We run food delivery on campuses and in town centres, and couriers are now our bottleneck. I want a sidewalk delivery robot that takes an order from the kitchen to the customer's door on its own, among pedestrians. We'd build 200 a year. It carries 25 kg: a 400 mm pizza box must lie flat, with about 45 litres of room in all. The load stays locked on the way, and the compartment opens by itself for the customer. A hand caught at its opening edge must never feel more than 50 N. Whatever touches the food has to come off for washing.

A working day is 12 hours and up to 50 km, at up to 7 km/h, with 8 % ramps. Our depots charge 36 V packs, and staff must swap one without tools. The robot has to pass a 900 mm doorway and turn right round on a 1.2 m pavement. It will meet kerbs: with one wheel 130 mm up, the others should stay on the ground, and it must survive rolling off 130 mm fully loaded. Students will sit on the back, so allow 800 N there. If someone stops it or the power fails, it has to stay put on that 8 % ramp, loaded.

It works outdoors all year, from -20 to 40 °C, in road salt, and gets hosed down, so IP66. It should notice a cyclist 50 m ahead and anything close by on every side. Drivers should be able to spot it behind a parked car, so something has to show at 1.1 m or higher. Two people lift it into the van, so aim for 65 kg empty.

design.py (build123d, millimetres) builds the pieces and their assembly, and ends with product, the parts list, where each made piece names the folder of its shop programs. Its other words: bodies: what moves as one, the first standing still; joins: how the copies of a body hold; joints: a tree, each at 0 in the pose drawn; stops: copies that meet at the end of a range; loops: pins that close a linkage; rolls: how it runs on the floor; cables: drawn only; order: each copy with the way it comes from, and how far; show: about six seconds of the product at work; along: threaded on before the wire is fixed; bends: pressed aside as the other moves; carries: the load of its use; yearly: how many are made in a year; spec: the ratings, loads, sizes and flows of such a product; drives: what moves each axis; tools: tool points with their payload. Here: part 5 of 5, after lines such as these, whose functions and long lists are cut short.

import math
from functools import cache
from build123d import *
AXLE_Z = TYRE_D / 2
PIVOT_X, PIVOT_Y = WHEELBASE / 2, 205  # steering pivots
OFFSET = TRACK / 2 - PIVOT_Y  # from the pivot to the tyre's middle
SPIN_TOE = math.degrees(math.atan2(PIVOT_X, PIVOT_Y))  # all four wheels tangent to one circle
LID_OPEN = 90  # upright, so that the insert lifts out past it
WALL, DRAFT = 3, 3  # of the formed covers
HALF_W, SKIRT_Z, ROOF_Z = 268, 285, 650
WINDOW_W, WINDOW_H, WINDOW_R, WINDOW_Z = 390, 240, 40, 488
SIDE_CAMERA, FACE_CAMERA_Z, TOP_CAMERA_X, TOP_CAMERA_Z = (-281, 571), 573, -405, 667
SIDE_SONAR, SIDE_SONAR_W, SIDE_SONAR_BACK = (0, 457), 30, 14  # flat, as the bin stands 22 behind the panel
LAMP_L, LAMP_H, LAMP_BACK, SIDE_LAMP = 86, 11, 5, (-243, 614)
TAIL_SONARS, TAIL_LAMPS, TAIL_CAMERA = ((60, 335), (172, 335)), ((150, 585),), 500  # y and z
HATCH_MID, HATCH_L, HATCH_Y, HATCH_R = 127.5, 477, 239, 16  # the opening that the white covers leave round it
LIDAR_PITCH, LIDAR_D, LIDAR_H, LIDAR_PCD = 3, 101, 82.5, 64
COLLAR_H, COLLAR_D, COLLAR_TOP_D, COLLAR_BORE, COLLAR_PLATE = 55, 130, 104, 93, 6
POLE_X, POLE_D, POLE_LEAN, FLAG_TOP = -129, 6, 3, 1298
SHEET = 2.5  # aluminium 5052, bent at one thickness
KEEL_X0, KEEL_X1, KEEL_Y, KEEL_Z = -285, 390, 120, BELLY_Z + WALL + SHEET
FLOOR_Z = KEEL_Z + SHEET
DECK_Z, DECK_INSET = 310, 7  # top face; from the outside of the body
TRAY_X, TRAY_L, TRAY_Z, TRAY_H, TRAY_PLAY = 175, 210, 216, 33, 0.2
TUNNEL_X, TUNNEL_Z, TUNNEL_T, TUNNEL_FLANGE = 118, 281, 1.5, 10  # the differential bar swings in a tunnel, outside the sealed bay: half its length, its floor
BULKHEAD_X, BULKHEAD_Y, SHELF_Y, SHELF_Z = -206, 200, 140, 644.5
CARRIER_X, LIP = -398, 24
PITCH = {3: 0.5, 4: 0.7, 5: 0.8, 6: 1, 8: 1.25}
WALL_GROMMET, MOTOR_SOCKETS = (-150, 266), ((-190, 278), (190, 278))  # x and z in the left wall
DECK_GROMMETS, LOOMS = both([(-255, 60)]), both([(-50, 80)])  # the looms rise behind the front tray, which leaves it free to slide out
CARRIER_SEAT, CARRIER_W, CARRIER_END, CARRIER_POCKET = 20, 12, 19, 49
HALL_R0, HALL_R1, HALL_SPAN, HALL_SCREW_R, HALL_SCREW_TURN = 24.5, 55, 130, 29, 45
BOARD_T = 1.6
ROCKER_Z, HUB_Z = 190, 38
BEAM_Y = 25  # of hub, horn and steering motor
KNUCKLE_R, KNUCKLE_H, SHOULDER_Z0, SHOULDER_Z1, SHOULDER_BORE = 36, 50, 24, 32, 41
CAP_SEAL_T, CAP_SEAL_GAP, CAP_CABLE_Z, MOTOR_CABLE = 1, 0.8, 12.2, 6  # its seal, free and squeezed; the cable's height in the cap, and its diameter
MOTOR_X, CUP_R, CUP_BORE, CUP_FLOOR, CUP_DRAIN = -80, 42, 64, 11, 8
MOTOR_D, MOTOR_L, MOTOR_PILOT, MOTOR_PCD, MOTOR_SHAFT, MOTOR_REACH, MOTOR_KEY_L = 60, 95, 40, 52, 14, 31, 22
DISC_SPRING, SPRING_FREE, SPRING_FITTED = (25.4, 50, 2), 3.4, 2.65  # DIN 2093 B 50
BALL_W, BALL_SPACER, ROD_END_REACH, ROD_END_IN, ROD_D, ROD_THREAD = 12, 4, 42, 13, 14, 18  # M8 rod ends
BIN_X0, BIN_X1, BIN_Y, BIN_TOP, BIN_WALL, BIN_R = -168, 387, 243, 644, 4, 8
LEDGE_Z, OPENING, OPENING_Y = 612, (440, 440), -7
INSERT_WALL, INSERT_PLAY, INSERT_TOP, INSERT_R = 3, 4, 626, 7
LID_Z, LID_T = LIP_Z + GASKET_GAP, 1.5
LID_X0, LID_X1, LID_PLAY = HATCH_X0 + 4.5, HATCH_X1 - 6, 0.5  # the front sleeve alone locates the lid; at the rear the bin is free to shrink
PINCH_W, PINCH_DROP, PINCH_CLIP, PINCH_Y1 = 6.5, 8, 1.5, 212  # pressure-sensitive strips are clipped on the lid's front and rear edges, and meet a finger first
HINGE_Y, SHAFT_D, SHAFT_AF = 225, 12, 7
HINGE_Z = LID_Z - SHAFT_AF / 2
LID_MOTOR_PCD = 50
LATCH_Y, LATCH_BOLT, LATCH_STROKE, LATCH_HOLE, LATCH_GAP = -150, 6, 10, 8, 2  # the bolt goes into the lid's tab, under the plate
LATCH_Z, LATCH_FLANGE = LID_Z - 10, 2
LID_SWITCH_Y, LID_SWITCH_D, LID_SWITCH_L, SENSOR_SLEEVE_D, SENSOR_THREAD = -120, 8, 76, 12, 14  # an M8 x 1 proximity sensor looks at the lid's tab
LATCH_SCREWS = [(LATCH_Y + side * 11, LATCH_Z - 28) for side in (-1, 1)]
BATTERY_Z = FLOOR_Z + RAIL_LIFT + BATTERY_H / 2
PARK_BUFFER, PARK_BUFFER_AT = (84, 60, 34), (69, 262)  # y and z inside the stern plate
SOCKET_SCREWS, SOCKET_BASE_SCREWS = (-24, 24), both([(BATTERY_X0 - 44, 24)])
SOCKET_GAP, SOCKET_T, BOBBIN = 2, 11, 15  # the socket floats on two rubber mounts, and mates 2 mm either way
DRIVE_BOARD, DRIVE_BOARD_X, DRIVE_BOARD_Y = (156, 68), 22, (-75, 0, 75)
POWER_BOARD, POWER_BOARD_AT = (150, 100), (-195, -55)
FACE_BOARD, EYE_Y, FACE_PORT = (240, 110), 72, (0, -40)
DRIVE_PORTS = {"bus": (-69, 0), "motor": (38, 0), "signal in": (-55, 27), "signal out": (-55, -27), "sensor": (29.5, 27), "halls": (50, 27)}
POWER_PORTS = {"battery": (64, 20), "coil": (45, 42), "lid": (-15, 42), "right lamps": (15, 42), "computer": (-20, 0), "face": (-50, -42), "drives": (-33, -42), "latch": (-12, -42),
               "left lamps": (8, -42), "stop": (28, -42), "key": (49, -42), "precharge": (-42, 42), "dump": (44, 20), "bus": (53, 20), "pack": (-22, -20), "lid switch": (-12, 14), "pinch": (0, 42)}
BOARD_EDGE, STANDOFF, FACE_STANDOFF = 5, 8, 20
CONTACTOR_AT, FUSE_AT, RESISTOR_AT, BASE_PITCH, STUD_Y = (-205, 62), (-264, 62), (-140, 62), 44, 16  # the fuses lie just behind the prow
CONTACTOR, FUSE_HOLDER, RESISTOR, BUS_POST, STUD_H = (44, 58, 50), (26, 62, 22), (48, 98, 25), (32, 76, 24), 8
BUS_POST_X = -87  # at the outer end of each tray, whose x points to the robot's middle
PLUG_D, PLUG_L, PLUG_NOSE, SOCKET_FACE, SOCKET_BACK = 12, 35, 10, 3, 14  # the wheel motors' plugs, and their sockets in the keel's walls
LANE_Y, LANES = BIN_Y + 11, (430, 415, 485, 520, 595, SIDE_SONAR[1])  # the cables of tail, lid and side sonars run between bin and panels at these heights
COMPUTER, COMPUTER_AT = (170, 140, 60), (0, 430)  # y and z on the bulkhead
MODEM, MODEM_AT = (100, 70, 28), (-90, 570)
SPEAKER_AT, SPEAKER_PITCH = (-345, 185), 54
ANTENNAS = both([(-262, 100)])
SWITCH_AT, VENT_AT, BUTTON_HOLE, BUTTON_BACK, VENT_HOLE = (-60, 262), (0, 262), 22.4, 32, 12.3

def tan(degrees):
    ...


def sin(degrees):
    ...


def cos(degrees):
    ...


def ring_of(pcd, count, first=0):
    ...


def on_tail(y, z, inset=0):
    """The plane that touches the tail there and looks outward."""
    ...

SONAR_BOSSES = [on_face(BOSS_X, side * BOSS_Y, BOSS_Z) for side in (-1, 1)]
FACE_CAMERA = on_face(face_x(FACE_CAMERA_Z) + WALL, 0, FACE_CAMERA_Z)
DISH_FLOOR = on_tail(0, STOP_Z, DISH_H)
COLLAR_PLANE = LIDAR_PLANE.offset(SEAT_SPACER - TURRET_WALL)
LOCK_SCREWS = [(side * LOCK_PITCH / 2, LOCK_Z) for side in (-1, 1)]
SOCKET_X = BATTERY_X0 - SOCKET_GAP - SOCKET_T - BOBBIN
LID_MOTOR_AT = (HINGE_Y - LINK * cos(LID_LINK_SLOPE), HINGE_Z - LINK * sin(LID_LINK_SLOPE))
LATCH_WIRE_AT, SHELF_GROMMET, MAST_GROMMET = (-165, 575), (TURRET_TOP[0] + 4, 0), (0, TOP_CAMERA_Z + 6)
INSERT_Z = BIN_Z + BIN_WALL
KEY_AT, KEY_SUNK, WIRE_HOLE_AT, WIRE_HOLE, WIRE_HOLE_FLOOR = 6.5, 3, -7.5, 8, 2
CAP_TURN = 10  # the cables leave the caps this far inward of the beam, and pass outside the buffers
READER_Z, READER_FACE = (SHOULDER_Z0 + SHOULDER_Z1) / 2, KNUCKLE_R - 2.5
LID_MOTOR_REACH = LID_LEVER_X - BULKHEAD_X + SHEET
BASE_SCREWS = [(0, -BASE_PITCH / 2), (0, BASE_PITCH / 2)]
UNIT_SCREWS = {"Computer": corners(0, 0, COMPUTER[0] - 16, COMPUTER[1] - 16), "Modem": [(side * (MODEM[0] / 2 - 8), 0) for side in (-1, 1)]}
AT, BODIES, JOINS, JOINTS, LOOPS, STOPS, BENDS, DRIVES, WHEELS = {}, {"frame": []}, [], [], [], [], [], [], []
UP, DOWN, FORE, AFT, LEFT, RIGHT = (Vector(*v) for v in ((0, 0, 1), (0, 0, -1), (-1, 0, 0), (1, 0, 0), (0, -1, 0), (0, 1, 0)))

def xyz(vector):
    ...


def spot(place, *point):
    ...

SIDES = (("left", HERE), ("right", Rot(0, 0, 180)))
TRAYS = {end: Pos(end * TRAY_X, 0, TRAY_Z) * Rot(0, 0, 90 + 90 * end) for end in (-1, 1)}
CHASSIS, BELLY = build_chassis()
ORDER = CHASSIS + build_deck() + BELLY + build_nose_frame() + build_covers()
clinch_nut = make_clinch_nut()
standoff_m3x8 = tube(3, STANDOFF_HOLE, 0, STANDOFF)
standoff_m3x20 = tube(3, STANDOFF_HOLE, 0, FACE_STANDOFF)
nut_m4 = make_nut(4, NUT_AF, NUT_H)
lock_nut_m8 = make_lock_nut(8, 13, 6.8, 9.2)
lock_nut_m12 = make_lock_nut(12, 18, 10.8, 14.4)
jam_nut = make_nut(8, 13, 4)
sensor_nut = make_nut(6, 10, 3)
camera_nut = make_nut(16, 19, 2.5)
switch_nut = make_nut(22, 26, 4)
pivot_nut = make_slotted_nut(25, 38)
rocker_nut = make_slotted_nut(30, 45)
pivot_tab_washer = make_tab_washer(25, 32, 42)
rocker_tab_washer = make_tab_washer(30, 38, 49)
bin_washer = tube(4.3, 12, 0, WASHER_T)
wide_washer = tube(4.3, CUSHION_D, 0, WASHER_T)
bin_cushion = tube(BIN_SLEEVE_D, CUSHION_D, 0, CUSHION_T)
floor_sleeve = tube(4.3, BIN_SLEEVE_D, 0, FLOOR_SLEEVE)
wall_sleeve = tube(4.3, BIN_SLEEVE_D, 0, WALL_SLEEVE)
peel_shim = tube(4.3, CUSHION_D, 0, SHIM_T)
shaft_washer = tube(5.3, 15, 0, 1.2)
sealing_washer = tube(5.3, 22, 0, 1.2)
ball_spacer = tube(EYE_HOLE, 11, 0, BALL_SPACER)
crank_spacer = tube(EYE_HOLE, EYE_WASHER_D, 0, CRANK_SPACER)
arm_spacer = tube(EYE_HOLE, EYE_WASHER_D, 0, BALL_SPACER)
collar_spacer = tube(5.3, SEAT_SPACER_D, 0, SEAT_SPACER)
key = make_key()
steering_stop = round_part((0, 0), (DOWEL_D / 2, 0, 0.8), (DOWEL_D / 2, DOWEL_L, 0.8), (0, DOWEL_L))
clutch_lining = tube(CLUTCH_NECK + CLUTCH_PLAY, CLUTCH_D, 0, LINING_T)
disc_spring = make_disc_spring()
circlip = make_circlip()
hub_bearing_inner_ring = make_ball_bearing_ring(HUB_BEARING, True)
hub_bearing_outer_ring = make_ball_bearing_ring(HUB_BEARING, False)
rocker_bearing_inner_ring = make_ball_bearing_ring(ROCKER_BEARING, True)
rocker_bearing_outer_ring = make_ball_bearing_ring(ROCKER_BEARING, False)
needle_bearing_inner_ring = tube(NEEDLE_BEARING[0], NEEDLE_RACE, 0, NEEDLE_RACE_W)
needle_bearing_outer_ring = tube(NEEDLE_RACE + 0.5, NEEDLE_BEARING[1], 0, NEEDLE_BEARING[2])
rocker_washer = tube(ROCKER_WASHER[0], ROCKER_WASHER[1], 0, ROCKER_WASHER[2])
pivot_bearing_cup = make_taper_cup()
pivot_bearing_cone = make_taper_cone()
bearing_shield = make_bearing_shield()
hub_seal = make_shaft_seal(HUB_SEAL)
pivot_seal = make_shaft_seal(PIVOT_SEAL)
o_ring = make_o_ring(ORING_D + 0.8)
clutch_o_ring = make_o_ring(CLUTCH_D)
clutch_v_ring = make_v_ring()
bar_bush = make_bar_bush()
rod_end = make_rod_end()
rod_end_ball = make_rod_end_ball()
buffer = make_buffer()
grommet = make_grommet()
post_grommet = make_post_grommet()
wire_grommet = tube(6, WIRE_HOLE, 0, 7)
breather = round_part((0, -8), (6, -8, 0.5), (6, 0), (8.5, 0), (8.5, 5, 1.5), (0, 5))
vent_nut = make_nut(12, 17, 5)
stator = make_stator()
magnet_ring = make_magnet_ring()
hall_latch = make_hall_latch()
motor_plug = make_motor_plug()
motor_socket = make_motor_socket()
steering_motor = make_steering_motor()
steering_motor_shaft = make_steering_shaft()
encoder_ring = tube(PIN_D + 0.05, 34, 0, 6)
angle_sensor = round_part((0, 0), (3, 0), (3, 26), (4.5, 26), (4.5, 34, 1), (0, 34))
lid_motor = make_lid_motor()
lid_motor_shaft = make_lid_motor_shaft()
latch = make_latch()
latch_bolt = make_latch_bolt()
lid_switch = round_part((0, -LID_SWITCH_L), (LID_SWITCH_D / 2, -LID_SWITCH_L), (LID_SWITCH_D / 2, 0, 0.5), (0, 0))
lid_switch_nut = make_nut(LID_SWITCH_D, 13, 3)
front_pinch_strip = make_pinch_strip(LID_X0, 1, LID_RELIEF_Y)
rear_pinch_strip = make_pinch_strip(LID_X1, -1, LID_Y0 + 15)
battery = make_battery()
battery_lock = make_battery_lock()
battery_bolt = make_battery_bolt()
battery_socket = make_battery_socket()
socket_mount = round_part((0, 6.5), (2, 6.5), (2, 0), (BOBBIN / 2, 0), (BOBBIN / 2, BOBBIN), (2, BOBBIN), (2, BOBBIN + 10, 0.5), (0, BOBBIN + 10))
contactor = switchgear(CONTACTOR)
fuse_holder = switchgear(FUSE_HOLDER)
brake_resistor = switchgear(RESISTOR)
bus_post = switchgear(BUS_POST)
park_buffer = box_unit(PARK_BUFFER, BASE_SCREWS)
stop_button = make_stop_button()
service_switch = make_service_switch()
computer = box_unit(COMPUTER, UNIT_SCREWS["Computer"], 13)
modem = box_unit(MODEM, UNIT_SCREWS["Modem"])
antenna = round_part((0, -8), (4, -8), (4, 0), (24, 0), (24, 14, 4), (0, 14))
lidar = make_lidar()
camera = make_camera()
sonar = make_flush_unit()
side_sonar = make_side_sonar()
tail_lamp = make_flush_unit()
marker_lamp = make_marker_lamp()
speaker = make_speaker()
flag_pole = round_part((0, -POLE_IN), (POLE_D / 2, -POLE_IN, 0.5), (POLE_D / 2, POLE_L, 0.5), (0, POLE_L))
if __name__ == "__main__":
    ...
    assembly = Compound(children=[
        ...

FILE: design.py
        *[place * clinch_nut for place in AT["Clinch nut"]],  # Clinch nut
        *[place * standoff_m3x8 for place in AT["Standoff M3x8"]],  # Standoff M3x8
        *[place * standoff_m3x20 for place in AT["Standoff M3x20"]],  # Standoff M3x20
        *[place * nut_m4 for place in AT["Nut M4"]],  # Nut M4
        *[place * lock_nut_m8 for place in AT["Lock nut M8"]],  # Lock nut M8
        *[place * lock_nut_m12 for place in AT["Lock nut M12"]],  # Lock nut M12
        *[place * jam_nut for place in AT["Jam nut"]],  # Jam nut
        *[place * sensor_nut for place in AT["Sensor nut"]],  # Sensor nut
        *[place * camera_nut for place in AT["Camera nut"]],  # Camera nut
        *[place * switch_nut for place in AT["Switch nut"]],  # Switch nut
        *[place * pivot_nut for place in AT["Pivot nut"]],  # Pivot nut
        *[place * rocker_nut for place in AT["Rocker nut"]],  # Rocker nut
        *[place * pivot_tab_washer for place in AT["Pivot tab washer"]],  # Pivot tab washer
        *[place * rocker_tab_washer for place in AT["Rocker tab washer"]],  # Rocker tab washer
        *[place * bin_washer for place in AT["Bin washer"]],  # Bin washer
        *[place * wide_washer for place in AT["Wide washer"]],  # Wide washer
        *[place * bin_cushion for place in AT["Bin cushion"]],  # Bin cushion
        *[place * floor_sleeve for place in AT["Floor sleeve"]],  # Floor sleeve
        *[place * wall_sleeve for place in AT["Wall sleeve"]],  # Wall sleeve
        *[place * peel_shim for place in AT["Peel shim"]],  # Peel shim
        *[place * shaft_washer for place in AT["Shaft washer"]],  # Shaft washer
        *[place * sealing_washer for place in AT["Sealing washer"]],  # Sealing washer
        *[place * ball_spacer for place in AT["Ball spacer"]],  # Ball spacer
        *[place * crank_spacer for place in AT["Crank spacer"]],  # Crank spacer
        *[place * arm_spacer for place in AT["Arm spacer"]],  # Arm spacer
        *[place * collar_spacer for place in AT["Collar spacer"]],  # Collar spacer
        *[place * key for place in AT["Key"]],  # Key
        *[place * steering_stop for place in AT["Steering stop"]],  # Steering stop
        *[place * clutch_lining for place in AT["Clutch lining"]],  # Clutch lining
        *[place * disc_spring for place in AT["Disc spring"]],  # Disc spring
        *[place * circlip for place in AT["Circlip"]],  # Circlip
        *[place * hub_bearing_inner_ring for place in AT["Hub bearing inner ring"]],  # Hub bearing inner ring
        *[place * hub_bearing_outer_ring for place in AT["Hub bearing outer ring"]],  # Hub bearing outer ring
        *[place * rocker_bearing_inner_ring for place in AT["Rocker bearing inner ring"]],  # Rocker bearing inner ring
        *[place * rocker_bearing_outer_ring for place in AT["Rocker bearing outer ring"]],  # Rocker bearing outer ring
        *[place * needle_bearing_inner_ring for place in AT["Needle bearing inner ring"]],  # Needle bearing inner ring
        *[place * needle_bearing_outer_ring for place in AT["Needle bearing outer ring"]],  # Needle bearing outer ring
        *[place * rocker_washer for place in AT["Rocker washer"]],  # Rocker washer
        *[place * pivot_bearing_cup for place in AT["Pivot bearing cup"]],  # Pivot bearing cup
        *[place * pivot_bearing_cone for place in AT["Pivot bearing cone"]],  # Pivot bearing cone
        *[place * bearing_shield for place in AT["Bearing shield"]],  # Bearing shield
        *[place * hub_seal for place in AT["Hub seal"]],  # Hub seal
        *[place * pivot_seal for place in AT["Pivot seal"]],  # Pivot seal
        *[place * o_ring for place in AT["O-ring"]],  # O-ring
        *[place * clutch_o_ring for place in AT["Clutch O-ring"]],  # Clutch O-ring
        *[place * clutch_v_ring for place in AT["Clutch V-ring"]],  # Clutch V-ring
        *[place * bar_bush for place in AT["Bar bush"]],  # Bar bush
        *[place * rod_end for place in AT["Rod end"]],  # Rod end
        *[place * rod_end_ball for place in AT["Rod end ball"]],  # Rod end ball
        *[place * buffer for place in AT["Buffer"]],  # Buffer
        *[place * grommet for place in AT["Grommet"]],  # Grommet
        *[place * post_grommet for place in AT["Post grommet"]],  # Post grommet
        *[place * wire_grommet for place in AT["Wire grommet"]],  # Wire grommet
        *[place * breather for place in AT["Breather"]],  # Breather
        *[place * vent_nut for place in AT["Vent nut"]],  # Vent nut
        *[place * stator for place in AT["Stator"]],  # Stator
        *[place * magnet_ring for place in AT["Magnet ring"]],  # Magnet ring
        *[place * hall_latch for place in AT["Hall latch"]],  # Hall latch
        *[place * motor_plug for place in AT["Motor plug"]],  # Motor plug
        *[place * motor_socket for place in AT["Motor socket"]],  # Motor socket
        *[place * steering_motor for place in AT["Steering motor"]],  # Steering motor
        *[place * steering_motor_shaft for place in AT["Steering motor shaft"]],  # Steering motor shaft
        *[place * encoder_ring for place in AT["Encoder ring"]],  # Encoder ring
        *[place * angle_sensor for place in AT["Angle sensor"]],  # Angle sensor
        *[place * lid_motor for place in AT["Lid motor"]],  # Lid motor
        *[place * lid_motor_shaft for place in AT["Lid motor shaft"]],  # Lid motor shaft
        *[place * latch for place in AT["Latch"]],  # Latch
        *[place * latch_bolt for place in AT["Latch bolt"]],  # Latch bolt
        *[place * lid_switch for place in AT["Lid switch"]],  # Lid switch
        *[place * lid_switch_nut for place in AT["Lid switch nut"]],  # Lid switch nut
        *[place * front_pinch_strip for place in AT["Front pinch strip"]],  # Front pinch strip
        *[place * rear_pinch_strip for place in AT["Rear pinch strip"]],  # Rear pinch strip
        *[place * battery for place in AT["Battery"]],  # Battery
        *[place * battery_lock for place in AT["Battery lock"]],  # Battery lock
        *[place * battery_bolt for place in AT["Battery bolt"]],  # Battery bolt
        *[place * battery_socket for place in AT["Battery socket"]],  # Battery socket
        *[place * socket_mount for place in AT["Socket mount"]],  # Socket mount
        *[place * contactor for place in AT["Contactor"]],  # Contactor
        *[place * fuse_holder for place in AT["Fuse holder"]],  # Fuse holder
        *[place * brake_resistor for place in AT["Brake resistor"]],  # Brake resistor
        *[place * bus_post for place in AT["Bus post"]],  # Bus post
        *[place * park_buffer for place in AT["Park buffer"]],  # Park buffer
        *[place * stop_button for place in AT["Stop button"]],  # Stop button
        *[place * service_switch for place in AT["Service switch"]],  # Service switch
        *[place * computer for place in AT["Computer"]],  # Computer
        *[place * modem for place in AT["Modem"]],  # Modem
        *[place * antenna for place in AT["Antenna"]],  # Antenna
        *[place * lidar for place in AT["Lidar"]],  # Lidar
        *[place * camera for place in AT["Camera"]],  # Camera

        *[place * sonar for place in AT["Sonar"]],  # Sonar
        *[place * side_sonar for place in AT["Side sonar"]],  # Side sonar
        *[place * tail_lamp for place in AT["Tail lamp"]],  # Tail lamp
        *[place * marker_lamp for place in AT["Marker lamp"]],  # Marker lamp
        *[place * speaker for place in AT["Speaker"]],  # Speaker
        *[place * flag_pole for place in AT["Flag pole"]],  # Flag pole
    ])


def made(name, material, finish, **more):
    return name, {"folder": name.lower().replace(" ", "_"), "material": material, "finish": finish, **more}


def bought(name, what, material=None, finish=None, grams=None, **more):
    return name, {"bought": what, **({"material": material, "finish": finish, "grams": grams} if material else {"finish": finish} if finish else {}), **more}


def thread(d, pitch, z0, z1, points=((0, 0),), male=False):
    return [{"male": male, "d": d, "pitch": pitch, "from": [round(x, 3), round(y, 3), z0], "to": [round(x, 3), round(y, 3), z1]} for x, y in points]


def strong_screw(length, grams):
    return bought(f"Screw M8x{length}", f"button head screw ISO 7380 M8 x {length}, class 10.9, zinc flake", "bolt steel", "zinc steel", grams, threads=thread(8, PITCH[8], 0, -length, male=True))


ALUMINIUM, SHEET_METAL, CASTING = "aluminium 6061-T6", "aluminium 5052-H32", "aluminium A356"  # the foundry treats the castings to T6
PLATE_STEEL, SHAFT_STEEL, AXLE_STEEL = "structural steel S355", "steel C45", "alloy steel 42CrMo4"
TUB_PLASTIC, TUB_PAINT = "#333b3f plastic", "#333b3f paint"
PIECES = dict([
    made("Nose", "ASA", "white plastic"),
    made("Face window", "PC", "#15181b plastic"),
    made("Tail", "ASA", "white plastic"),
    made("Left panel", "ASA", "white plastic"),
    made("Right panel", "ASA", "white plastic"),
    made("Sill", "ASA", "white plastic"),
    made("Sill strip", "ASA", "white plastic"),
    made("Seam seal", "foam", "dark grey foam"),
    made("Side dam", "foam", "black foam"),
    made("Bin seal", "foam", "black foam"),
    made("Deck seal", "foam", "black foam"),
    made("Code plate", "PET", "#9a9a94 plastic"),
    made("Turret", "ASA", "white plastic"),
    made("Camera boss", "ASA", "white plastic"),
    made("Roof seal", "foam", "light grey foam"),
    made("Turret seal", "foam", "black foam"),
    made("Collar gasket", "foam", "black foam"),
    made("Lidar collar", ALUMINIUM, "#7d878c paint"),
    made("Flag foot", "stainless steel 303", "stainless steel"),
    made("Flag plate", SHEET_METAL, "aluminium"),
    made("Flag", "ASA", "#f2401c plastic"),
    made("Side pod", "ASA", TUB_PLASTIC),
    made("Prow", "ASA", TUB_PLASTIC),
    made("Keel", SHEET_METAL, TUB_PAINT),
    made("Bar tunnel", SHEET_METAL, TUB_PAINT),
    made("Deck", SHEET_METAL, TUB_PAINT),
    made("Belly plate", SHEET_METAL, TUB_PAINT),
    made("Stern plate", SHEET_METAL, TUB_PAINT),
    made("Door gasket", "foam", "black foam"),
    made("Drive tray", SHEET_METAL, "aluminium"),
    made("Battery rail", "acetal (POM)", "black plastic"),
    made("Socket bracket", SHEET_METAL, "aluminium"),
    made("Bulkhead", SHEET_METAL, "aluminium"),
    made("Face carrier", SHEET_METAL, "black paint"),
    made("Mast", SHEET_METAL, "aluminium"),
    made("Chin block", "PA12", "grey plastic"),
    made("Panel block", "ASA", "white plastic"),
    made("Tail block", "ASA", "white plastic"),
    made("Cargo bin", "HDPE", "black plastic"),
    made("Cargo insert", "HDPE", "light grey plastic"),
    made("Front sleeve", "acetal (POM)", "black plastic"),
    made("Rear sleeve", "acetal (POM)", "black plastic"),
    made("Latch sleeve", "acetal (POM)", "black plastic"),
    made("Sensor sleeve", "acetal (POM)", "black plastic"),
    made("Bin pad", "ABS", "black plastic"),
    made("Lid gasket", "foam", "black foam"),
    made("Lid plate", SHEET_METAL, "black paint"),
    made("Lid pan", SHEET_METAL, "black paint"),
    made("Lid skin", "ASA", "#3a4450 plastic"),
    made("Lid shaft", "stainless steel 420", "stainless steel"),
    made("Lid lever", PLATE_STEEL, "zinc steel"),
    made("Tyre", "rubber NR", "black rubber"),
    made("Rim", ALUMINIUM, "black paint"),
    made("Inner cover", ALUMINIUM, "black paint"),
    made("Outer cover", ALUMINIUM, "black paint"),
    made("Wheel disc", "PP", "#1b1e24 plastic"),
    made("Wheel axle", AXLE_STEEL, "zinc steel"),
    made("Stator carrier", ALUMINIUM, "aluminium"),
    made("Hall board", "FR4", "green"),
    made("Arm", CASTING, TUB_PAINT),
    made("Axle clamp", PLATE_STEEL, "black paint"),
    made("King pin", SHAFT_STEEL, "zinc steel"),
    made("Knuckle cap", "ASA", TUB_PLASTIC),
    made("Cap seal", "rubber EPDM", "black rubber"),
    made("Rocker", CASTING, TUB_PAINT),
    made("Cross axle", AXLE_STEEL, "zinc steel"),
    made("Axle sleeve", ALUMINIUM, "black paint"),
    made("Bearing spacer", ALUMINIUM, "aluminium"),
    made("Crank", PLATE_STEEL, "zinc steel"),
    made("Clutch hub", SHAFT_STEEL, "zinc steel"),
    made("Clutch plate", PLATE_STEEL, "zinc steel"),
    made("Short rod", ALUMINIUM, "black paint"),
    made("Long rod", ALUMINIUM, "black paint"),
    made("Link", ALUMINIUM, "black paint"),
    made("Differential bar", "aluminium 7075-T6", "black paint"),
    made("Bar cheek", PLATE_STEEL, "zinc steel"),
    made("Bar pivot", AXLE_STEEL, "zinc steel"),
    made("Drive board", "FR4", "green"),
    made("Power board", "FR4", "green"),
    made("Face board", "FR4", "black"),
    bought("Screw M3x6", "ISO7380 M3x6", finish="stainless steel"),
    bought("Screw M4x8", "ISO7380 M4x8", finish="stainless steel"),
    bought("Screw M4x10", "ISO7380 M4x10", finish="stainless steel"),
    bought("Screw M4x12", "ISO7380 M4x12", finish="stainless steel"),
    bought("Screw M4x16", "ISO7380 M4x16", finish="stainless steel"),
    bought("Screw M4x20", "ISO7380 M4x20", finish="stainless steel"),
    bought("Screw M5x10", "ISO7380 M5x10", finish="stainless steel"),
    bought("Screw M5x12", "ISO7380 M5x12", finish="stainless steel"),
    bought("Screw M5x16", "ISO7380 M5x16", finish="stainless steel"),
    strong_screw(25, 12),
    strong_screw(30, 13.5),
    strong_screw(35, 15),
    bought("Security screw M4x8", "button head security screw M4 x 8, with a pin in its socket", "stainless steel", "stainless steel", 1.1, threads=thread(4, 0.7, 0, -8, male=True)),
    bought("Cap screw M6x18", "ISO4762 M6x18", finish="stainless steel"),
    bought("Countersunk screw M4x12", "ISO10642 M4x12", finish="stainless steel"),
    bought("Set screw M6x12", "ISO4026 M6x12", finish="stainless steel"),
    bought("Clinch nut", "CLINCH M4"),
    bought("Standoff M3x8", "STANDOFF M3x8"),
    bought("Standoff M3x20", "STANDOFF M3x20"),
    bought("Nut M4", "ISO4032 M4", finish="stainless steel"),
    bought("Lock nut M8", "ISO7040 M8", finish="zinc steel"),
    bought("Lock nut M12", "ISO7040 M12", finish="stainless steel"),
    bought("Jam nut", "ISO4035 M8", finish="stainless steel"),
    bought("Sensor nut", "ISO4035 M6", finish="stainless steel"),
    bought("Camera nut", "hex lock nut M16x1, 19 across flats, 2.5 high", "brass", "nickel", 2.4, threads=thread(16, 1, 0, 2.5)),
    bought("Switch nut", "hex lock nut M22x1.5", "PA6", "grey plastic", 2, threads=thread(22, 1.5, 0, 4)),
    bought("Pivot nut", "bearing nut DIN 981 KM5, M25 x 1.5", "steel", "steel", 28, threads=thread(25, 1.5, 0, 7)),
    bought("Rocker nut", "bearing nut DIN 981 KM6, M30 x 1.5", "zinc steel", "zinc steel", 40, threads=thread(30, 1.5, 0, 7)),
    bought("Pivot tab washer", "tab lock washer DIN 5406 MB5, 25 x 42 x 1.25", "steel", "steel", 6),
    bought("Rocker tab washer", "tab lock washer DIN 5406 MB6, 30 x 49 x 1.25", "zinc steel", "zinc steel", 8),
    bought("Bin washer", "large washer ISO 7093 M4, 4.3 x 12 x 1", "stainless steel", "stainless steel", 0.8),
    bought("Wide washer", "body washer 4.3 x 25 x 1", "stainless steel", "stainless steel", 3.7),
    bought("Bin cushion", "rubber washer 8 x 25 x 4, 30 Shore A", "rubber EPDM", "black rubber", 2),
    bought("Floor sleeve", "spacer sleeve 4.3 x 8 x 10", "stainless steel", "stainless steel", 2.8),
    bought("Wall sleeve", "spacer sleeve 4.3 x 8 x 7", "stainless steel", "stainless steel", 2),
    bought("Peel shim", "laminated shim washer 4.3 x 25 x 3, in layers of 0.1", "aluminium", "aluminium", 3.8),
    bought("Shaft washer", "large washer ISO 7093 M5, 5.3 x 15 x 1.2", "stainless steel", "stainless steel", 1.5),
    bought("Sealing washer", "washer 5.3 x 22 x 1.2, coated with sealing NBR on both faces", "stainless steel", "stainless steel", 3),
    bought("Ball spacer", "spacer sleeve 8.2 x 11 x 4", "stainless steel", "stainless steel", 1.3),
    bought("Crank spacer", "hardened spacer washer 8.2 x 20 x 6, 45 HRC", "stainless steel 420", "stainless steel", 12),
    bought("Arm spacer", "hardened spacer washer 8.2 x 20 x 4, 45 HRC", "stainless steel 420", "stainless steel", 8),
    bought("Collar spacer", "spacer sleeve 5.3 x 8 x 5", "aluminium", "aluminium", 0.3),
    bought("Key", "parallel key 5 x 5 x 10, DIN 6885 A", "steel C45", "steel", 1.7),
    bought("Steering stop", "hardened dowel pin ISO 8734 12 x 30, martensitic stainless", "stainless steel 420", "stainless steel", 26),
    bought("Clutch lining", "friction washer for a slip hub, 25.2 x 56 x 1", "phenolic friction lining", "dark grey", 3.5),
    bought("Disc spring", f"disc spring DIN 2093 B, 50 x 25.4 x 2, {SPRING_FREE} high when free, 3700 N as fitted", "spring steel 51CrV4", "zinc steel", 22.9),
    bought("Circlip", "shaft circlip DIN 471 18 x 1.2, groove 17 x 1.3", "spring steel", "blackened steel", 1.1),
    bought("Hub bearing inner ring", "BEARING 6203"),
    bought("Hub bearing outer ring", "BEARING 6203"),
    bought("Rocker bearing inner ring", "deep groove ball bearing 6006-2RS, 30 x 55 x 13", "bearing steel", "ground steel", 42),
    bought("Rocker bearing outer ring", "deep groove ball bearing 6006-2RS, 30 x 55 x 13", "bearing steel", "ground steel", 74),
    bought("Needle bearing inner ring", "needle roller bearing NA 4906 with seals on both sides, 30 x 47 x 17", "bearing steel", "ground steel", 36),
    bought("Needle bearing outer ring", "needle roller bearing NA 4906 with seals on both sides, 30 x 47 x 17", "bearing steel", "ground steel", 68),
    bought("Rocker washer", "plain washer ISO 7089 M30, 31 x 56 x 4", "zinc steel", "zinc steel", 54),
    bought("Pivot bearing cup", "taper roller bearing 32005, 25 x 47 x 15", "bearing steel", "ground steel", 36),
    bought("Pivot bearing cone", "taper roller bearing 32005, 25 x 47 x 15", "bearing steel", "ground steel", 74),
    bought("Bearing shield", "sheet-steel sealing ring (Nilos) for a 32005", "zinc steel", "zinc steel", 3.5),
    bought("Hub seal", "rotary shaft seal 17 x 30 x 7, type A, nbr", "rubber", "black rubber", 7.4),
    bought("Pivot seal", "rotary shaft seal 30 x 47 x 7, type A, nbr", "rubber", "black rubber", 15),
    bought("O-ring", "ORING 118x2"),
    bought("Clutch O-ring", "ORING 56x2"),
    bought("Clutch V-ring", "V-ring lip seal VS-60, nbr", "rubber", "black rubber", 6),
    bought("Bar bush", "flanged plain bush 18 x 20 x 6, flange 26, bronze with a PTFE lining", "bronze", "bronze", 4.5),
    bought("Rod end", "rod end M8, male, right-hand, bore 8, 10 kN", "zinc steel", "zinc steel", 21.7, threads=thread(8, 1.25, -ROD_END_REACH, -17, male=True)),
    bought("Rod end ball", "rod end M8, male, right-hand, bore 8, 10 kN", "bearing steel", "chrome", 10.3),
    bought("Buffer", "rubber buffer 30 x 30 with one M8 stud", "rubber NR", "black rubber", 38, threads=thread(8, 1.25, 0, -12, male=True)),
    bought("Grommet", "push-in rubber membrane grommet for a 25 mm hole, 25 x 19, 2.5 mm panel", "rubber EPDM", "black rubber", 3),
    bought("Post grommet", "push-in rubber grommet for a 22 mm hole, 22 x 17, 1.5 mm panel", "rubber EPDM", "black rubber", 2),
    bought("Wire grommet", "sleeve grommet 6 x 8 x 7", "silicone", "black rubber", 0.2),
    bought("Breather", "membrane vent M12 x 1.5, IP68", "PA6", "black plastic", 2, threads=thread(12, 1.5, 0, -8, male=True)),
    bought("Vent nut", "hex lock nut M12x1.5", "PA6", "grey plastic", 1, threads=thread(12, 1.5, 0, 5)),
    bought("Stator", "frameless outer-rotor motor 122 x 28, 27 slots, 30 magnets, 36 V 250 W, 10 N m rated, 25 N m peak", "electrical steel and copper", "copper", 1050),
    bought("Magnet ring", "frameless outer-rotor motor 122 x 28, 27 slots, 30 magnets, 36 V 250 W, 10 N m rated, 25 N m peak", "steel and NdFeB magnets", "nickel", 490),
    bought("Hall latch", "Hall latch DRV5013AD in a flat TO-92 case, 5 V", "epoxy", "black plastic", 0.1),
    bought("Motor plug", "overmoulded 9-pin hub motor plug, 48 V 20 A, keyed, IP67", "PVC", "black plastic", 9),
    bought("Motor socket", "9-pin hub motor panel socket, 48 V 20 A, M16 x 1, IP67", "PBT", "black plastic", 7, threads=thread(16, 1, 0, -SOCKET_BACK, male=True)),
    bought("Steering motor", "brushless gear motor 36 V 150 W, planetary 70:1, 30 N m, with Hall sensors, spring-applied brake and flange gasket, IP67", "steel", "black paint", 1320, threads=thread(5, 0.8, 0, 10, ring_of(MOTOR_PCD, 4, 45))),
    bought("Steering motor shaft", "brushless gear motor 36 V 150 W, planetary 70:1, 30 N m, with Hall sensors, spring-applied brake and flange gasket, IP67", "steel", "steel", 52, threads=thread(5, 0.8, 0.3 - MOTOR_REACH, 12.3 - MOTOR_REACH)),
    bought("Encoder ring", "magnet ring 25 x 34 x 6 for an absolute angle sensor", "ferrite in steel", "dark grey", 14),
    bought("Angle sensor", "absolute magnetic angle sensor, M6 barrel, 5 V", "stainless steel", "stainless steel", 12, threads=thread(6, 1, 0, 26, male=True)),
    bought("Lid motor", "worm gear motor 12 V 20 W, 6 rpm, 10 N m, self-locking, with encoder and slip clutch set to 10 N m", "aluminium and steel", "black paint", 780, threads=thread(5, 0.8, 0, -10, ring_of(LID_MOTOR_PCD, 3))),
    bought("Lid motor shaft", "worm gear motor 12 V 20 W, 6 rpm, 10 N m, self-locking, with encoder and slip clutch set to 10 N m", "steel", "steel", 52, threads=thread(5, 0.8, LID_MOTOR_REACH - 0.2, LID_MOTOR_REACH - 12)),
    bought("Latch", "lock actuator 12 V 3 W, self-locking lead screw, stroke 10, 30 N, with two end switches", "zinc steel", "zinc steel", 140, threads=thread(4, 0.7, 0, -10, [(z - LATCH_Z, LATCH_Y - y) for y, z in LATCH_SCREWS])),
    bought("Latch bolt", "lock actuator 12 V 3 W, self-locking lead screw, stroke 10, 30 N, with two end switches", "stainless steel", "stainless steel", 20),
    bought("Lid switch", "inductive proximity sensor M8 x 1, 76 long, 3 mm on all metals, 12 V, IP67", "stainless steel", "stainless steel", 18, threads=thread(LID_SWITCH_D, 1, 0, -LID_SWITCH_L, male=True)),
    bought("Lid switch nut", "hex lock nut M8x1, 13 across flats, 3 high", "brass", "nickel", 2.4, threads=thread(LID_SWITCH_D, 1, 0, 3)),
    bought("Front pinch strip", "miniature safety edge, break contact at 15 N, 12 V, self-adhesive channel for 1.5 mm sheet, 312 long, IP67", "rubber EPDM", "black rubber", 18),
    bought("Rear pinch strip", "miniature safety edge, break contact at 15 N, 12 V, self-adhesive channel for 1.5 mm sheet, 430 long, IP67", "rubber EPDM", "black rubber", 24),
    bought("Battery", "swappable lithium-ion battery 36 V 40 Ah 1440 Wh, 80 A, sealed, with BMS protection on CAN, thermistor and heater", "cells in an aluminium case", "dark grey paint", 7500),
    bought("Battery lock", "keyed battery lock, dead bolt 8, stroke 10, with flange gasket and key shutter, IP66", "zinc alloy", "nickel", 120, threads=thread(4, 0.7, 0, -8, [(y, 0) for y, _ in LOCK_SCREWS])),
    bought("Battery bolt", "keyed battery lock, dead bolt 8, stroke 10, with flange gasket and key shutter, IP66", "stainless steel", "stainless steel", 12),
    bought("Battery socket", "blind-mate battery socket 80 A with signal pins", "PBT", "black plastic", 45, threads=thread(4, 0.7, 0, 5.9, [(y, 0) for y in SOCKET_SCREWS])),
    bought("Socket mount", "rubber bobbin 15 x 15, with an M4 stud 10 long and an M4 hole 6.5 deep", "rubber NR", "black rubber", 7, threads=thread(4, 0.7, 0, 6.5) + thread(4, 0.7, BOBBIN, BOBBIN + 10, male=True)),
    bought("Contactor", "DC contactor 48 V 100 A, 12 V coil 2 W", "PBT", "black plastic", 190, threads=thread(4, 0.7, 0, 8, BASE_SCREWS)),
    bought("Fuse holder", "fuse holder with MIDI fuse 58 V 70 A and a 5 A blade tap", "PBT", "black plastic", 45, threads=thread(4, 0.7, 0, 8, BASE_SCREWS)),
    bought("Brake resistor", "aluminium-housed resistor 1.8 ohm, 150 W, 1500 W for 1 s", "aluminium", "aluminium", 175, threads=thread(4, 0.7, 0, 8, BASE_SCREWS)),
    bought("Bus post", "two-pole distribution block 58 V 100 A, with four ways for blade fuses", "PBT", "black plastic", 85, threads=thread(4, 0.7, 0, 8, BASE_SCREWS)),
    bought("Park buffer", "supercapacitor buffer module 48 V 1.4 F, 15 A, with ideal diode, delayed 1 A charger and two fused outputs", "PBT", "black plastic", 260, threads=thread(4, 0.7, 0, 8, BASE_SCREWS)),
    bought("Stop button", "emergency stop button 22 mm, low head, twist release, 2 NC, IP67 front and back", "PA6", "red plastic", 56, threads=thread(22, 1.5, -0.5, -13, male=True)),
    bought("Service switch", "key switch 22 mm, 48 V 6 A, IP66", "PA6", "black plastic", 50, threads=thread(22, 1.5, -0.5, -13, male=True)),
    bought("Computer", "sealed GPU computer 36 V 40 W, with camera, Ethernet, CAN and audio ports, eight LIN ports and an IMU", "aluminium", "black paint", 1400, threads=thread(4, 0.7, 0, 8, UNIT_SCREWS["Computer"])),
    bought("Modem", "LTE modem with satellite receiver, 12 V 4 W", "aluminium", "aluminium", 190, threads=thread(4, 0.7, 0, 8, UNIT_SCREWS["Modem"])),
    bought("Antenna", "self-adhesive LTE and GNSS puck antenna", "ABS", "black plastic", 45),
    bought("Lidar", "32-channel spinning lidar, 60 m, 12 V 10 W", "aluminium", "#101012 plastic", 800, threads=thread(5, 0.8, 0, 9, ring_of(LIDAR_PCD, 3))),
    bought("Camera", "flush wide-angle colour camera, M16 x 1 barrel, power over coax, 1 W, IP67", "aluminium", "black plastic", 16, threads=thread(16, 1, 0, -22, male=True)),
    bought("Sonar", "flush ultrasonic sensor, 12 V 0.3 W, IP67", "PBT", "white plastic", 14),
    bought("Side sonar", "flat ultrasonic sensor 30 x 30 x 14 with a round face, 12 V 0.3 W, IP67", "PBT", "white plastic", 20),
    bought("Tail lamp", "round red LED lamp, 12 V 1 W, IP67", "PC", "red plastic", 10),
    bought("Marker lamp", "LED marker lamp 86 x 11, 12 V 1.5 W, IP67", "PC", "#fffbe8 plastic", 18),
    bought("Speaker", "waterproof loudspeaker 66 x 66 x 33, 8 ohm, 5 W", "steel", "black paint", 130),
    bought("Flag pole", "pultruded glass-fibre rod 6 mm", "glass fibre", "#2a2c2e plastic", 34),
])


# ================================================================ harness
def cable(d, *runs, finish="black rubber"):
    """Each run is a body and the corners that the cable follows on it; between two runs it hangs free."""
    through = []
    for body, *points in runs:
        points = [Vector(p) for p in points]
        ways = [(b - a).normalized() for a, b in zip(points, points[1:])]
        marks = [(points[0], ways[0])]
        for corner, before, after in zip(points[1:], ways, ways[1:]):
            back = BEND * d * tan(before.get_angle(after) / 2)
            marks += [(corner - before * back, before), (corner + after * back, after)]
        through += [[body, xyz(point), xyz(way)] for point, way in marks + [(points[-1], ways[-1])]]
    CABLES.append({"d": d, "finish": finish, "through": through})


def fixed(d, *points, finish="black rubber"):
    cable(d, ("frame", *points), finish=finish)


def on(place, *points):
    return [Vector(spot(place, *p)) for p in points]


def lifted(point, z):
    return Vector(point.X, point.Y, z)


def drive_port(end, y, name, shift=0):
    """A socket of the drive board that lies at y on the front (-1) or rear (1) tray."""
    x, across_board = DRIVE_PORTS[name]
    return on(TRAYS[end], (DRIVE_BOARD_X + x, across_board + shift - end * y, STANDOFF + BOARD_T))[0]


def power_port(name, shift=0):
    return Vector(*POWER_BOARD_AT, KEEL_Z + STANDOFF + BOARD_T) + Vector(*POWER_PORTS[name]) + RIGHT * shift


def plugged(port, z):
    """The last two corners of a cable that comes down into a socket."""
    return lifted(port, z), port


def stud(at, z, size, side):
    return Vector(at[0], at[1] + side * STUD_Y, z + size[2] + STUD_H / 2)


def wire_sides():
    inner, outer = DRIVE_BOARD_Y[1], DRIVE_BOARD_Y[2]
    high = ROCKER_Z + KNUCKLE_H + CAP_SEAL_GAP + CAP_CABLE_Z
    for side, turn in SIDES:
        rocker, way = side + " rocker", -1 if side == "left" else 1
        for near, (x, z) in zip((-1, 1), MOTOR_SOCKETS):
            end = -way * near
            arm, knuckle = f"{'front' if end < 0 else 'rear'} {side} arm", turn * Pos(near * PIVOT_X, -PIVOT_Y)
            hub = knuckle * Pos(0, -OFFSET, AXLE_Z) * Rot(90, 0, 0)
            sheath, mouth, tail = WIRE_HOLE_AT - 13, Vector(-near * cos(CAP_TURN), sin(CAP_TURN)), -KEEL_Y - SOCKET_FACE - PLUG_L
            for colour, dx, dy in (("yellow", -1, 1), ("green", 1, 1), ("blue", -1, -1)):  # the phases, 1 mm2 each
                bend, coil = WIRE_HOLE_AT - dy, -16 - dy
                cable(2, (arm, *on(hub, (dx, dy, sheath), (dx, dy, bend), (dx, 14, bend), (3 * dx, 22 - dy, bend), (3 * dx, 29.5 - dy, coil), (3 * dx, 39, coil))), finish=colour + " rubber")
            cable(1.5, (arm, *on(hub, (1, -1, sheath), (1, -1, WIRE_HOLE_AT + 1), (0, HALL_SCREW_R + 0.5, WIRE_HOLE_AT + 1), (0, HALL_SCREW_R + 0.5, -CARRIER_END - BOARD_T))))
            cable(MOTOR_CABLE, (arm, *on(hub, (0, 0, sheath)), *on(knuckle, (0, 0, AXLE_Z), (0, 0, AXLE_Z + 25))),
                  (rocker, *on(knuckle, (0, 0, 225), (0, 0, high), mouth * 40 + UP * high)),
                  ("frame", *on(turn, (x + near * 10, tail - 20, z), (x, tail - 10, z), (x, tail, z))))
            for d, port, dz in ((5, "motor", 0), (3, "halls", 4.5), (2, "sensor", -4)):  # from the socket: phases, Hall latches, thermistor
                fixed(d, *on(turn, (x, SOCKET_BACK - KEEL_Y, z + dz), (x, SOCKET_BACK + 18 - KEEL_Y, z + dz)), *plugged(drive_port(end, way * outer, port), z + dz - 12))
        x, z = WALL_GROMMET
        plug = Vector(MOTOR_X - 9, BEAM_Y + MOTOR_D / 2 + 2 - PIVOT_Y, ROCKER_Z + CUP_FLOOR + 62)
        for d, port, dx, dz in ((5, "motor", 3, 4), (3, "halls", -3, -2)):
            cable(d, (rocker, *on(turn, plug + UP * dz, plug + Vector(-6, -2, dz))),
                  ("frame", *on(turn, (x + dx, -KEEL_Y - 6, z + dz), (x + dx, -55, z + dz)), *plugged(drive_port(way, inner, port), z + dz)))
        tail = Vector(-PIVOT_X, 51.5 - PIVOT_Y, ROCKER_Z + READER_Z)
        cable(3, (rocker, *on(turn, tail, tail + RIGHT * 13, tail + Vector(35, 6, 0), tail + Vector(85, 10, 0), tail + Vector(105, 10, -6))),
              ("frame", *on(turn, (x + 3, -KEEL_Y - 6, z - 4.5), (x + 3, -50, z - 6)), *plugged(drive_port(way, inner, "sensor"), z - 6)))


def wire_power():
    socket = {pole: Vector(SOCKET_X - 8, pole * 5, BATTERY_Z) for pole in (-1, 1)}
    fuse, contactor, resistor = ({side: stud(at, FLOOR_Z, size, side) for side in (-1, 1)} for at, size in ((FUSE_AT, FUSE_HOLDER), (CONTACTOR_AT, CONTACTOR), (RESISTOR_AT, RESISTOR)))
    post = {(end, pole): stud((end * (TRAY_X - BUS_POST_X), 0), TRAY_Z + SHEET, BUS_POST, pole) for end in (-1, 1) for pole in (-1, 1)}
    colour, high = {-1: "black rubber", 1: "red rubber"}, TUNNEL_Z - 6
    fixed(6.5, socket[1], socket[1] + FORE * 25, fuse[-1] + Vector(130, -39, 0), fuse[-1] + LEFT * 39, fuse[-1] + LEFT * 4, finish=colour[1])
    fixed(6.5, fuse[1] + UP * STUD_H / 2, lifted(fuse[1], contactor[1].Z), contactor[1] + FORE * 4, finish=colour[1])
    for pole, start in ((1, [contactor[-1] + FORE * 4, contactor[-1] + FORE * 20]), (-1, [socket[-1], socket[-1] + FORE * 25, socket[-1] + Vector(-70, 8, 8), socket[-1] + Vector(-190, 8, 8)])):
        ahead = post[-1, pole] + FORE * 40  # round the tray's front edge
        fixed(6.5, *start, lifted(ahead, start[-1].Z), ahead, post[-1, pole] + FORE * 4, finish=colour[pole])
        front, rear = (post[end, pole] + UP * STUD_H / 2 for end in (-1, 1))
        fixed(6.5, front, lifted(front, high), (-TRAY_X, pole * 37, high), (TRAY_X, pole * 37, high), *plugged(rear, high), finish=colour[pole])
        for end in (-1, 1):
            for y in DRIVE_BOARD_Y[::2]:
                way = Vector(post[end, pole].X - end * 10, y / 3 + pole * 2.5, TRAY_Z + SHEET + BUS_POST[2])
                fixed(3, way, lifted(way, 256 + 2 * pole), *plugged(drive_port(end, y, "bus", pole * 2.5), 256 + 2 * pole), finish=colour[pole])
    buffer, way = Vector(KEEL_X1 - PARK_BUFFER[2], *PARK_BUFFER_AT), Vector(post[1, 1].X - 10, 0, TRAY_Z + SHEET + BUS_POST[2])
    inlet, near, far = buffer + LEFT * 30, buffer + Vector(0, -5, 4), lifted(buffer + LEFT * 11, high + 1)
    fixed(4, way, lifted(way, inlet.Z), lifted(way, inlet.Z) + AFT * 45, inlet + FORE * 30, inlet)  # the steering drives are fed through the park buffer
    for end, outlet in ((1, near), (-1, far)):
        port = drive_port(end, 0, "bus")
        fixed(4, outlet, (port.X + 45, outlet.Y, outlet.Z), (port.X + 8, outlet.Y - 8, near.Z), *plugged(port, near.Z))
    tap = fuse[-1] + Vector(8, -10, -STUD_H / 2)
    fixed(3, tap, lifted(tap, 176), *plugged(power_port("battery", 2), 176), finish=colour[1])
    fixed(3, socket[-1] + DOWN * 5, socket[-1] + Vector(-25, 0, -5), *plugged(power_port("battery", -2), 172))
    fixed(3, socket[-1] + UP * 6, socket[-1] + Vector(-25, 0, 6), *plugged(power_port("pack"), 180))
    coil = Vector(CONTACTOR_AT[0], CONTACTOR_AT[1] - CONTACTOR[1] / 2, FLOOR_Z + 36)
    fixed(3, coil, coil + LEFT * 16, *plugged(power_port("coil"), coil.Z))
    way = post[-1, 1] + Vector(-BUS_POST[0] / 2, 14, -12)
    fixed(2.5, way, way + FORE * 14, lifted(way + FORE * 14, 172), *plugged(power_port("precharge"), 172), finish=colour[1])
    for side in (-1, 1):
        fixed(3, resistor[side] + UP * STUD_H / 2, lifted(resistor[side], 192 + 2 * side), *plugged(power_port("dump", -2.5 * side), 192 + 2 * side))
        way = post[-1, side] + Vector(-BUS_POST[0] / 2, -side * 10, -12)
        fixed(3, way, way + FORE * 14, lifted(way + FORE * 14, 204 + 2 * side), *plugged(power_port("bus", 2.5 * side), 204 + 2 * side), finish=colour[side])


def riser(side, place, at=DECK_GROMMETS):
    """One of seven places side by side in the looms that lead up from the power board."""
    return Vector(*at[side > 0]) + (Vector(*ring_of(12, 6)[place - 1]) if place else Vector())


def behind_the_tray(name, side, place):
    low, loom = 168 + 4 * place + 28 * (side > 0), riser(side, place, LOOMS)
    return *reversed(plugged(power_port(name), low)), lifted(loom, low), lifted(loom, 268 + 1.5 * place)


def from_power_board(name, side, place, z):
    *way, top = behind_the_tray(name, side, place)
    return *way, top, lifted(riser(side, place), top.Z), lifted(riser(side, place), z)


def wire_signals():
    boards = [(end, y) for end in (-1, 1) for y in DRIVE_BOARD_Y[::-end]]
    fixed(4, *behind_the_tray("drives", -1, 1), *plugged(drive_port(*boards[0], "signal in"), 266))
    for a, b in zip(boards, boards[1:]):
        fixed(3, *reversed(plugged(drive_port(*a, "signal out"), 266)), *plugged(drive_port(*b, "signal in"), 266))
    back = Vector(KEEL_X1 + SHEET - 43, *SWITCH_AT)
    fixed(3, *behind_the_tray("key", -1, 6), (240, back.Y, 276), back + FORE * 40, back)


def wire_nose():
    ports, top, foot = BULKHEAD_X - SHEET - 24, COMPUTER_AT[1] + COMPUTER[1] / 2, COMPUTER_AT[1] - COMPUTER[1] / 2
    flank, low = COMPUTER[0] / 2, DECK_Z + 22
    fixed(5, *from_power_board("computer", -1, 0, low - 8), (ports - 10, -55, foot - 10), (ports - 10, -55, foot))
    socket = Vector(CARRIER_X + SHEET - FACE_STANDOFF, FACE_PORT[0], WINDOW_Z + FACE_PORT[1])
    fixed(4, *from_power_board("face", -1, 4, low), (-330, -30, low), socket + AFT * 50, socket)
    latch, hole = Vector(BIN_X0 - 17, LATCH_WIRE_AT[0] + 5, LATCH_Z - 35), Vector(-250, *LATCH_WIRE_AT)
    fixed(3, *from_power_board("latch", -1, 5, low), lifted(hole, low), hole, lifted(latch, hole.Z), latch)
    back, hole = Vector(LID_X0 - LATCH_GAP - LID_SWITCH_L, LID_SWITCH_Y, LATCH_Z), hole + Vector(4, 3, -3)
    fixed(3, *from_power_board("lid switch", -1, 2, low + 4), lifted(hole, low + 4), hole, (back.X - 12, hole.Y, hole.Z), lifted(back + FORE * 12, hole.Z), back + FORE * 12, back)
    motor = Vector(BULKHEAD_X - SHEET - 22, LID_MOTOR_AT[0] + 26, LID_MOTOR_AT[1] - 114)
    fixed(4, *from_power_board("lid", 1, 0, low), lifted(motor, low), motor)

    def to_computer(d, y, *points):
        fixed(d, *points, *plugged(Vector(ports, y, top), Vector(points[-1]).Z))

    plug, hole = on(Location(COLLAR_PLANE), (0, 0, COLLAR_H - 12), (0, 0, 20)), Vector(SHELF_GROMMET[0] + 4, 0, SHELF_Z)
    to_computer(6, 0, *plug, hole + UP * 30, lifted(hole, 545))
    back = Vector(TOP_CAMERA_X + 27, 0, TOP_CAMERA_Z)
    to_computer(3, -15, back, back + AFT * 10, back + Vector(26, 0, 6), (hole.X - 8, 0, back.Z + 6), (hole.X - 8, 0, 530))
    back, behind = on(Location(FACE_CAMERA), (0, 0, -27), (0, 0, -70))
    to_computer(3, 15, back, behind, (-320, 15, 522))
    modem = Vector(BULKHEAD_X - SHEET - MODEM[2], *MODEM_AT)
    fixed(4, modem + Vector(14, 25, -MODEM[1] / 2), lifted(modem + Vector(14, 25), top))
    for (x, y), port in zip(ANTENNAS, (modem + Vector(0, -10, 15), modem + Vector(0, 30, 25))):
        fixed(2.8, (x, y, SHELF_Z - 8), (x, y, port.Z), *([(x, port.Y, port.Z)] if y > 0 else []), port)
    magnet = Vector(*SPEAKER_AT, DECK_Z + 33)
    fixed(3, magnet, lifted(magnet, foot + 25), (ports, 140, foot + 25), (ports, flank, foot + 25))
    for side, boss in zip((-1, 1), SONAR_BOSSES):
        back = Vector(SIDE_CAMERA[0], side * (HALF_W - 27), SIDE_CAMERA[1])
        to_computer(3, side * 35, back, back - RIGHT * side * 40, (back.X, side * 35, 520))
        back, behind = on(Location(boss), (0, 0, -26), (0, 0, -36))
        fixed(3, back, behind, (-385, back.Y, foot + 12), (-290, side * 130, foot + 12), (ports, side * 130, foot + 12), (ports, side * flank, foot + 12))

        def along_the_bin(plane, depth, z):
            """From a unit in the tail round the bin's corner, and forward between bin and panel."""
            back, behind = on(Location(plane), (0, 0, -depth), (0, 0, -depth - 12))
            lane = side * LANE_Y
            return back, behind, (behind.X, behind.Y + side * 25, back.Z if back.Y else z), (BIN_X1 + 9, side * (BIN_Y - 14), z), (BIN_X1 - 7, lane, z), (-290, lane, z)

        units = [(on_tail(side * y, z), 26) for y, z in TAIL_SONARS] + ([(on_tail(0, TAIL_CAMERA), 27)] if side < 0 else [])
        for (plane, depth), z in zip(units, LANES):
            fixed(3, *along_the_bin(plane, depth, z), (-290, side * 130, z), (ports, side * 130, z), (ports, side * flank, z))
        x, z = SIDE_SONAR
        fixed(3, (x - SIDE_SONAR_W / 2, side * LANE_Y, z), (-290, side * LANE_Y, z), (-290, side * 130, z), (ports, side * 130, z), (ports, side * flank, z))
        if side > 0:
            fixed(3, *along_the_bin(DISH_FLOOR, BUTTON_BACK, LANES[2]), (-290, 120, LANES[2]), (-290, 120, low + 4), *reversed(from_power_board("stop", side, 1, low + 4)))
        lamp = Vector(SIDE_LAMP[0], side * (HALF_W - WALL - LAMP_BACK), SIDE_LAMP[1])
        lane = along_the_bin(on_tail(side * TAIL_LAMPS[0][0], TAIL_LAMPS[0][1]), 26, LANES[3])
        fixed(3, *lane[:-1], (lamp.X + 10, side * LANE_Y, LANES[3]), lamp + Vector(10, -side * 3, -30), lamp + Vector(10, side * 2, -LAMP_H / 2 - 3))
        fixed(3, *from_power_board("left lamps" if side < 0 else "right lamps", side, 3, low + 8), (lamp.X - 20, side * 232, low + 8), (lamp.X - 20, side * 232, lamp.Z), lamp + FORE * 20)

def wire_lid():
    """The pinch strips lie in series. Their leads pass under the shaft and run along it, so that the lid's swing only twists them."""
    def round_the_shaft(x, behind):
        return (x, PINCH_Y1 - 5, LID_Z - PINCH_DROP), (x, PINCH_Y1, HINGE_Z - 9), (x, HINGE_Y + 1, HINGE_Z - 9), Vector(x, HINGE_Y + behind, LID_Z - PINCH_DROP)

    lead, low = round_the_shaft(LID_X1 - 0.5, 13), DECK_Z + 36
    cable(2, ("lid", *round_the_shaft(LID_X0 + 2, 10.5), *reversed(round_the_shaft(LID_X1 - 3, 10.5))))
    cable(2, ("lid", *lead, lead[-1] + FORE * 25),
          ("frame", (200, BIN_Y + 2, LEDGE_Z + 4), (170, BIN_Y + 5, LEDGE_Z + 2), (110, LANE_Y, LANES[4]), (-300, LANE_Y, LANES[4]), (-300, 110, LANES[4]), (-300, 110, low),
           *reversed(from_power_board("pinch", 1, 2, low))))


CABLES, BEND = [], 3.2  # radius of the bends, in diameters
wire_sides()
wire_power()
wire_signals()
wire_nose()
wire_lid()

product = {
    "name": "Four-wheeled sidewalk delivery robot",
    "yearly": 200,
    "pieces": PIECES,
    "bodies": BODIES,
    "joins": JOINS,
    "joints": JOINTS,
    "loops": LOOPS,
    "stops": STOPS,
    "bends": BENDS,
    "drives": DRIVES,
    "rolls": {"along": xyz(FORE), "wheels": WHEELS},
    "tools": [{"on": "Cargo insert-1", "at": [HATCH_MID, OPENING_Y, INSERT_Z + INSERT_WALL], "payload_kg": 25}],
    "carries": [{"on": ["Cargo insert-1"], "newtons": 250}],
    # 36 V bus, 35 A (72 A peak): battery, socket, 70 A fuse, contactor and 10 mm2 cores to a bus post on each tray; from there a 15 A fuse and 2.5 mm2 to each wheel's drive board.
    # Park buffer: a 15 A fuse in the rear post feeds it, and it feeds both steering drive boards. From 32 to 24 V it gives 310 J; crossing the wheels takes 150 J.
    # 36 V standby, 3 A: from a 5 A fuse in the main fuse's holder to the power board and through the key switch in the stern; it feeds the computer.
    # 36 V RUN, 0.2 A: from standby through the stop button's second contact and a relay beside the contactor's coil, along the CAN cable to the six drive boards.
    # Precharge: a relay and 10 ohm on the power board charge the bus for 0.2 s before the contactor closes, through the front post's 10 A fuse.
    # Brake chopper: above 43 V the power board switches the 1.8 ohm resistor across the bus, by a 30 A fuse in the front post and 2.5 mm2. It takes 1,030 W (24 A);
    # a stop from top speed at the tyres' grip returns 780 W at most. The battery reports charge and cold on CAN, by the socket's signal pins.
    # 12 V, 3 A: the converter on the power board feeds face board and lamps, and through the stop button's first contact the contactor's coil, and latch and lid motor in turn; 2.7 A at most.
    # Drive boards: 12 V for gate drivers and brake relay is made from RUN; 5 V and 3.3 V, 0.2 A, for controller and sensors from the bus. The face board makes 5 V, 0.6 A, for its LEDs.
    # Wheel motors (15 A peak), their Hall latches and thermistors: the four outer drive boards, by 6 mm cables through axle, king pin and cap to plugs on the keel's walls.
    # Steering motors (6 A peak), their Hall sensors and brakes (held open at half voltage): the two middle drive boards; the angle sensors go to the same boards.
    # Lid motor with encoder, lid switch, latch with its end switches, and lamps: the power board. All boards, battery and computer share its CAN bus, which a switch ends on the last drive board.
    # Pinch strips: a touch or a broken lead opens their loop, a gate on the power board blocks the lid's closing, and the controller opens it. Unpowered, its clutch lets 31 N lift its edge.
    # Stop button: its contacts cut RUN, the contactor's coil, lid and latch at once, as do the key, a blown fuse and a tripped battery. The wheels' gate drivers die, and each board's
    # relay falls back and shorts its motor: the robot stops within 1 m. On the two steering boards a timer keeps the gates alive from the park buffer for 4 s more. They see RUN go,
    # wait until the wheels' boards report a crawl (1.5 s at most), cross the wheels in 0.7 s, and let the steering's spring brakes close. So it always ends parked, with no power:
    # crossed tyres hold 320 N or more at a friction of 0.7, and an 8 % ramp pulls 71 N.
    # Lidar, five cameras, eight sonars, speaker and modem: ports of the computer, which also feed them. It is cooled by the bulkhead and has no fan.
    # On each board, sockets that differ in pin-out differ in series, gender or pin count, so that no two leads can be swapped to harm.
    # Each cable ends in a keyed plug or a ring terminal, and is tied to the frame every 150 mm; plugs, terminals and ties aren't drawn
    "cables": CABLES,
    "order": ORDER,
    "show": [
        {"move": {"roll": 500}, "light": True, "seconds": 1.2},
        {"move": {"left steering": 25, "right steering": -22}, "seconds": 0.7},
        {"move": {"left steering": round(SPIN_TOE, 1), "right steering": round(SPIN_TOE, 1)}, "seconds": 0.9},
        {"move": {"left steering": 0, "right steering": 0}, "seconds": 0.7},
        {"move": {"roll": 750}, "seconds": 0.7},
        {"move": {"latch": LATCH_STROKE}, "seconds": 0.9},
        {"move": {"lid crank": LID_OPEN}, "seconds": 2.5},
    ],
    "spec": {"size": [915, 659, FLAG_TOP], "grams": 65000, "volts": 36, "watts": 105, "run_hours": 12, "ip": 66},
}
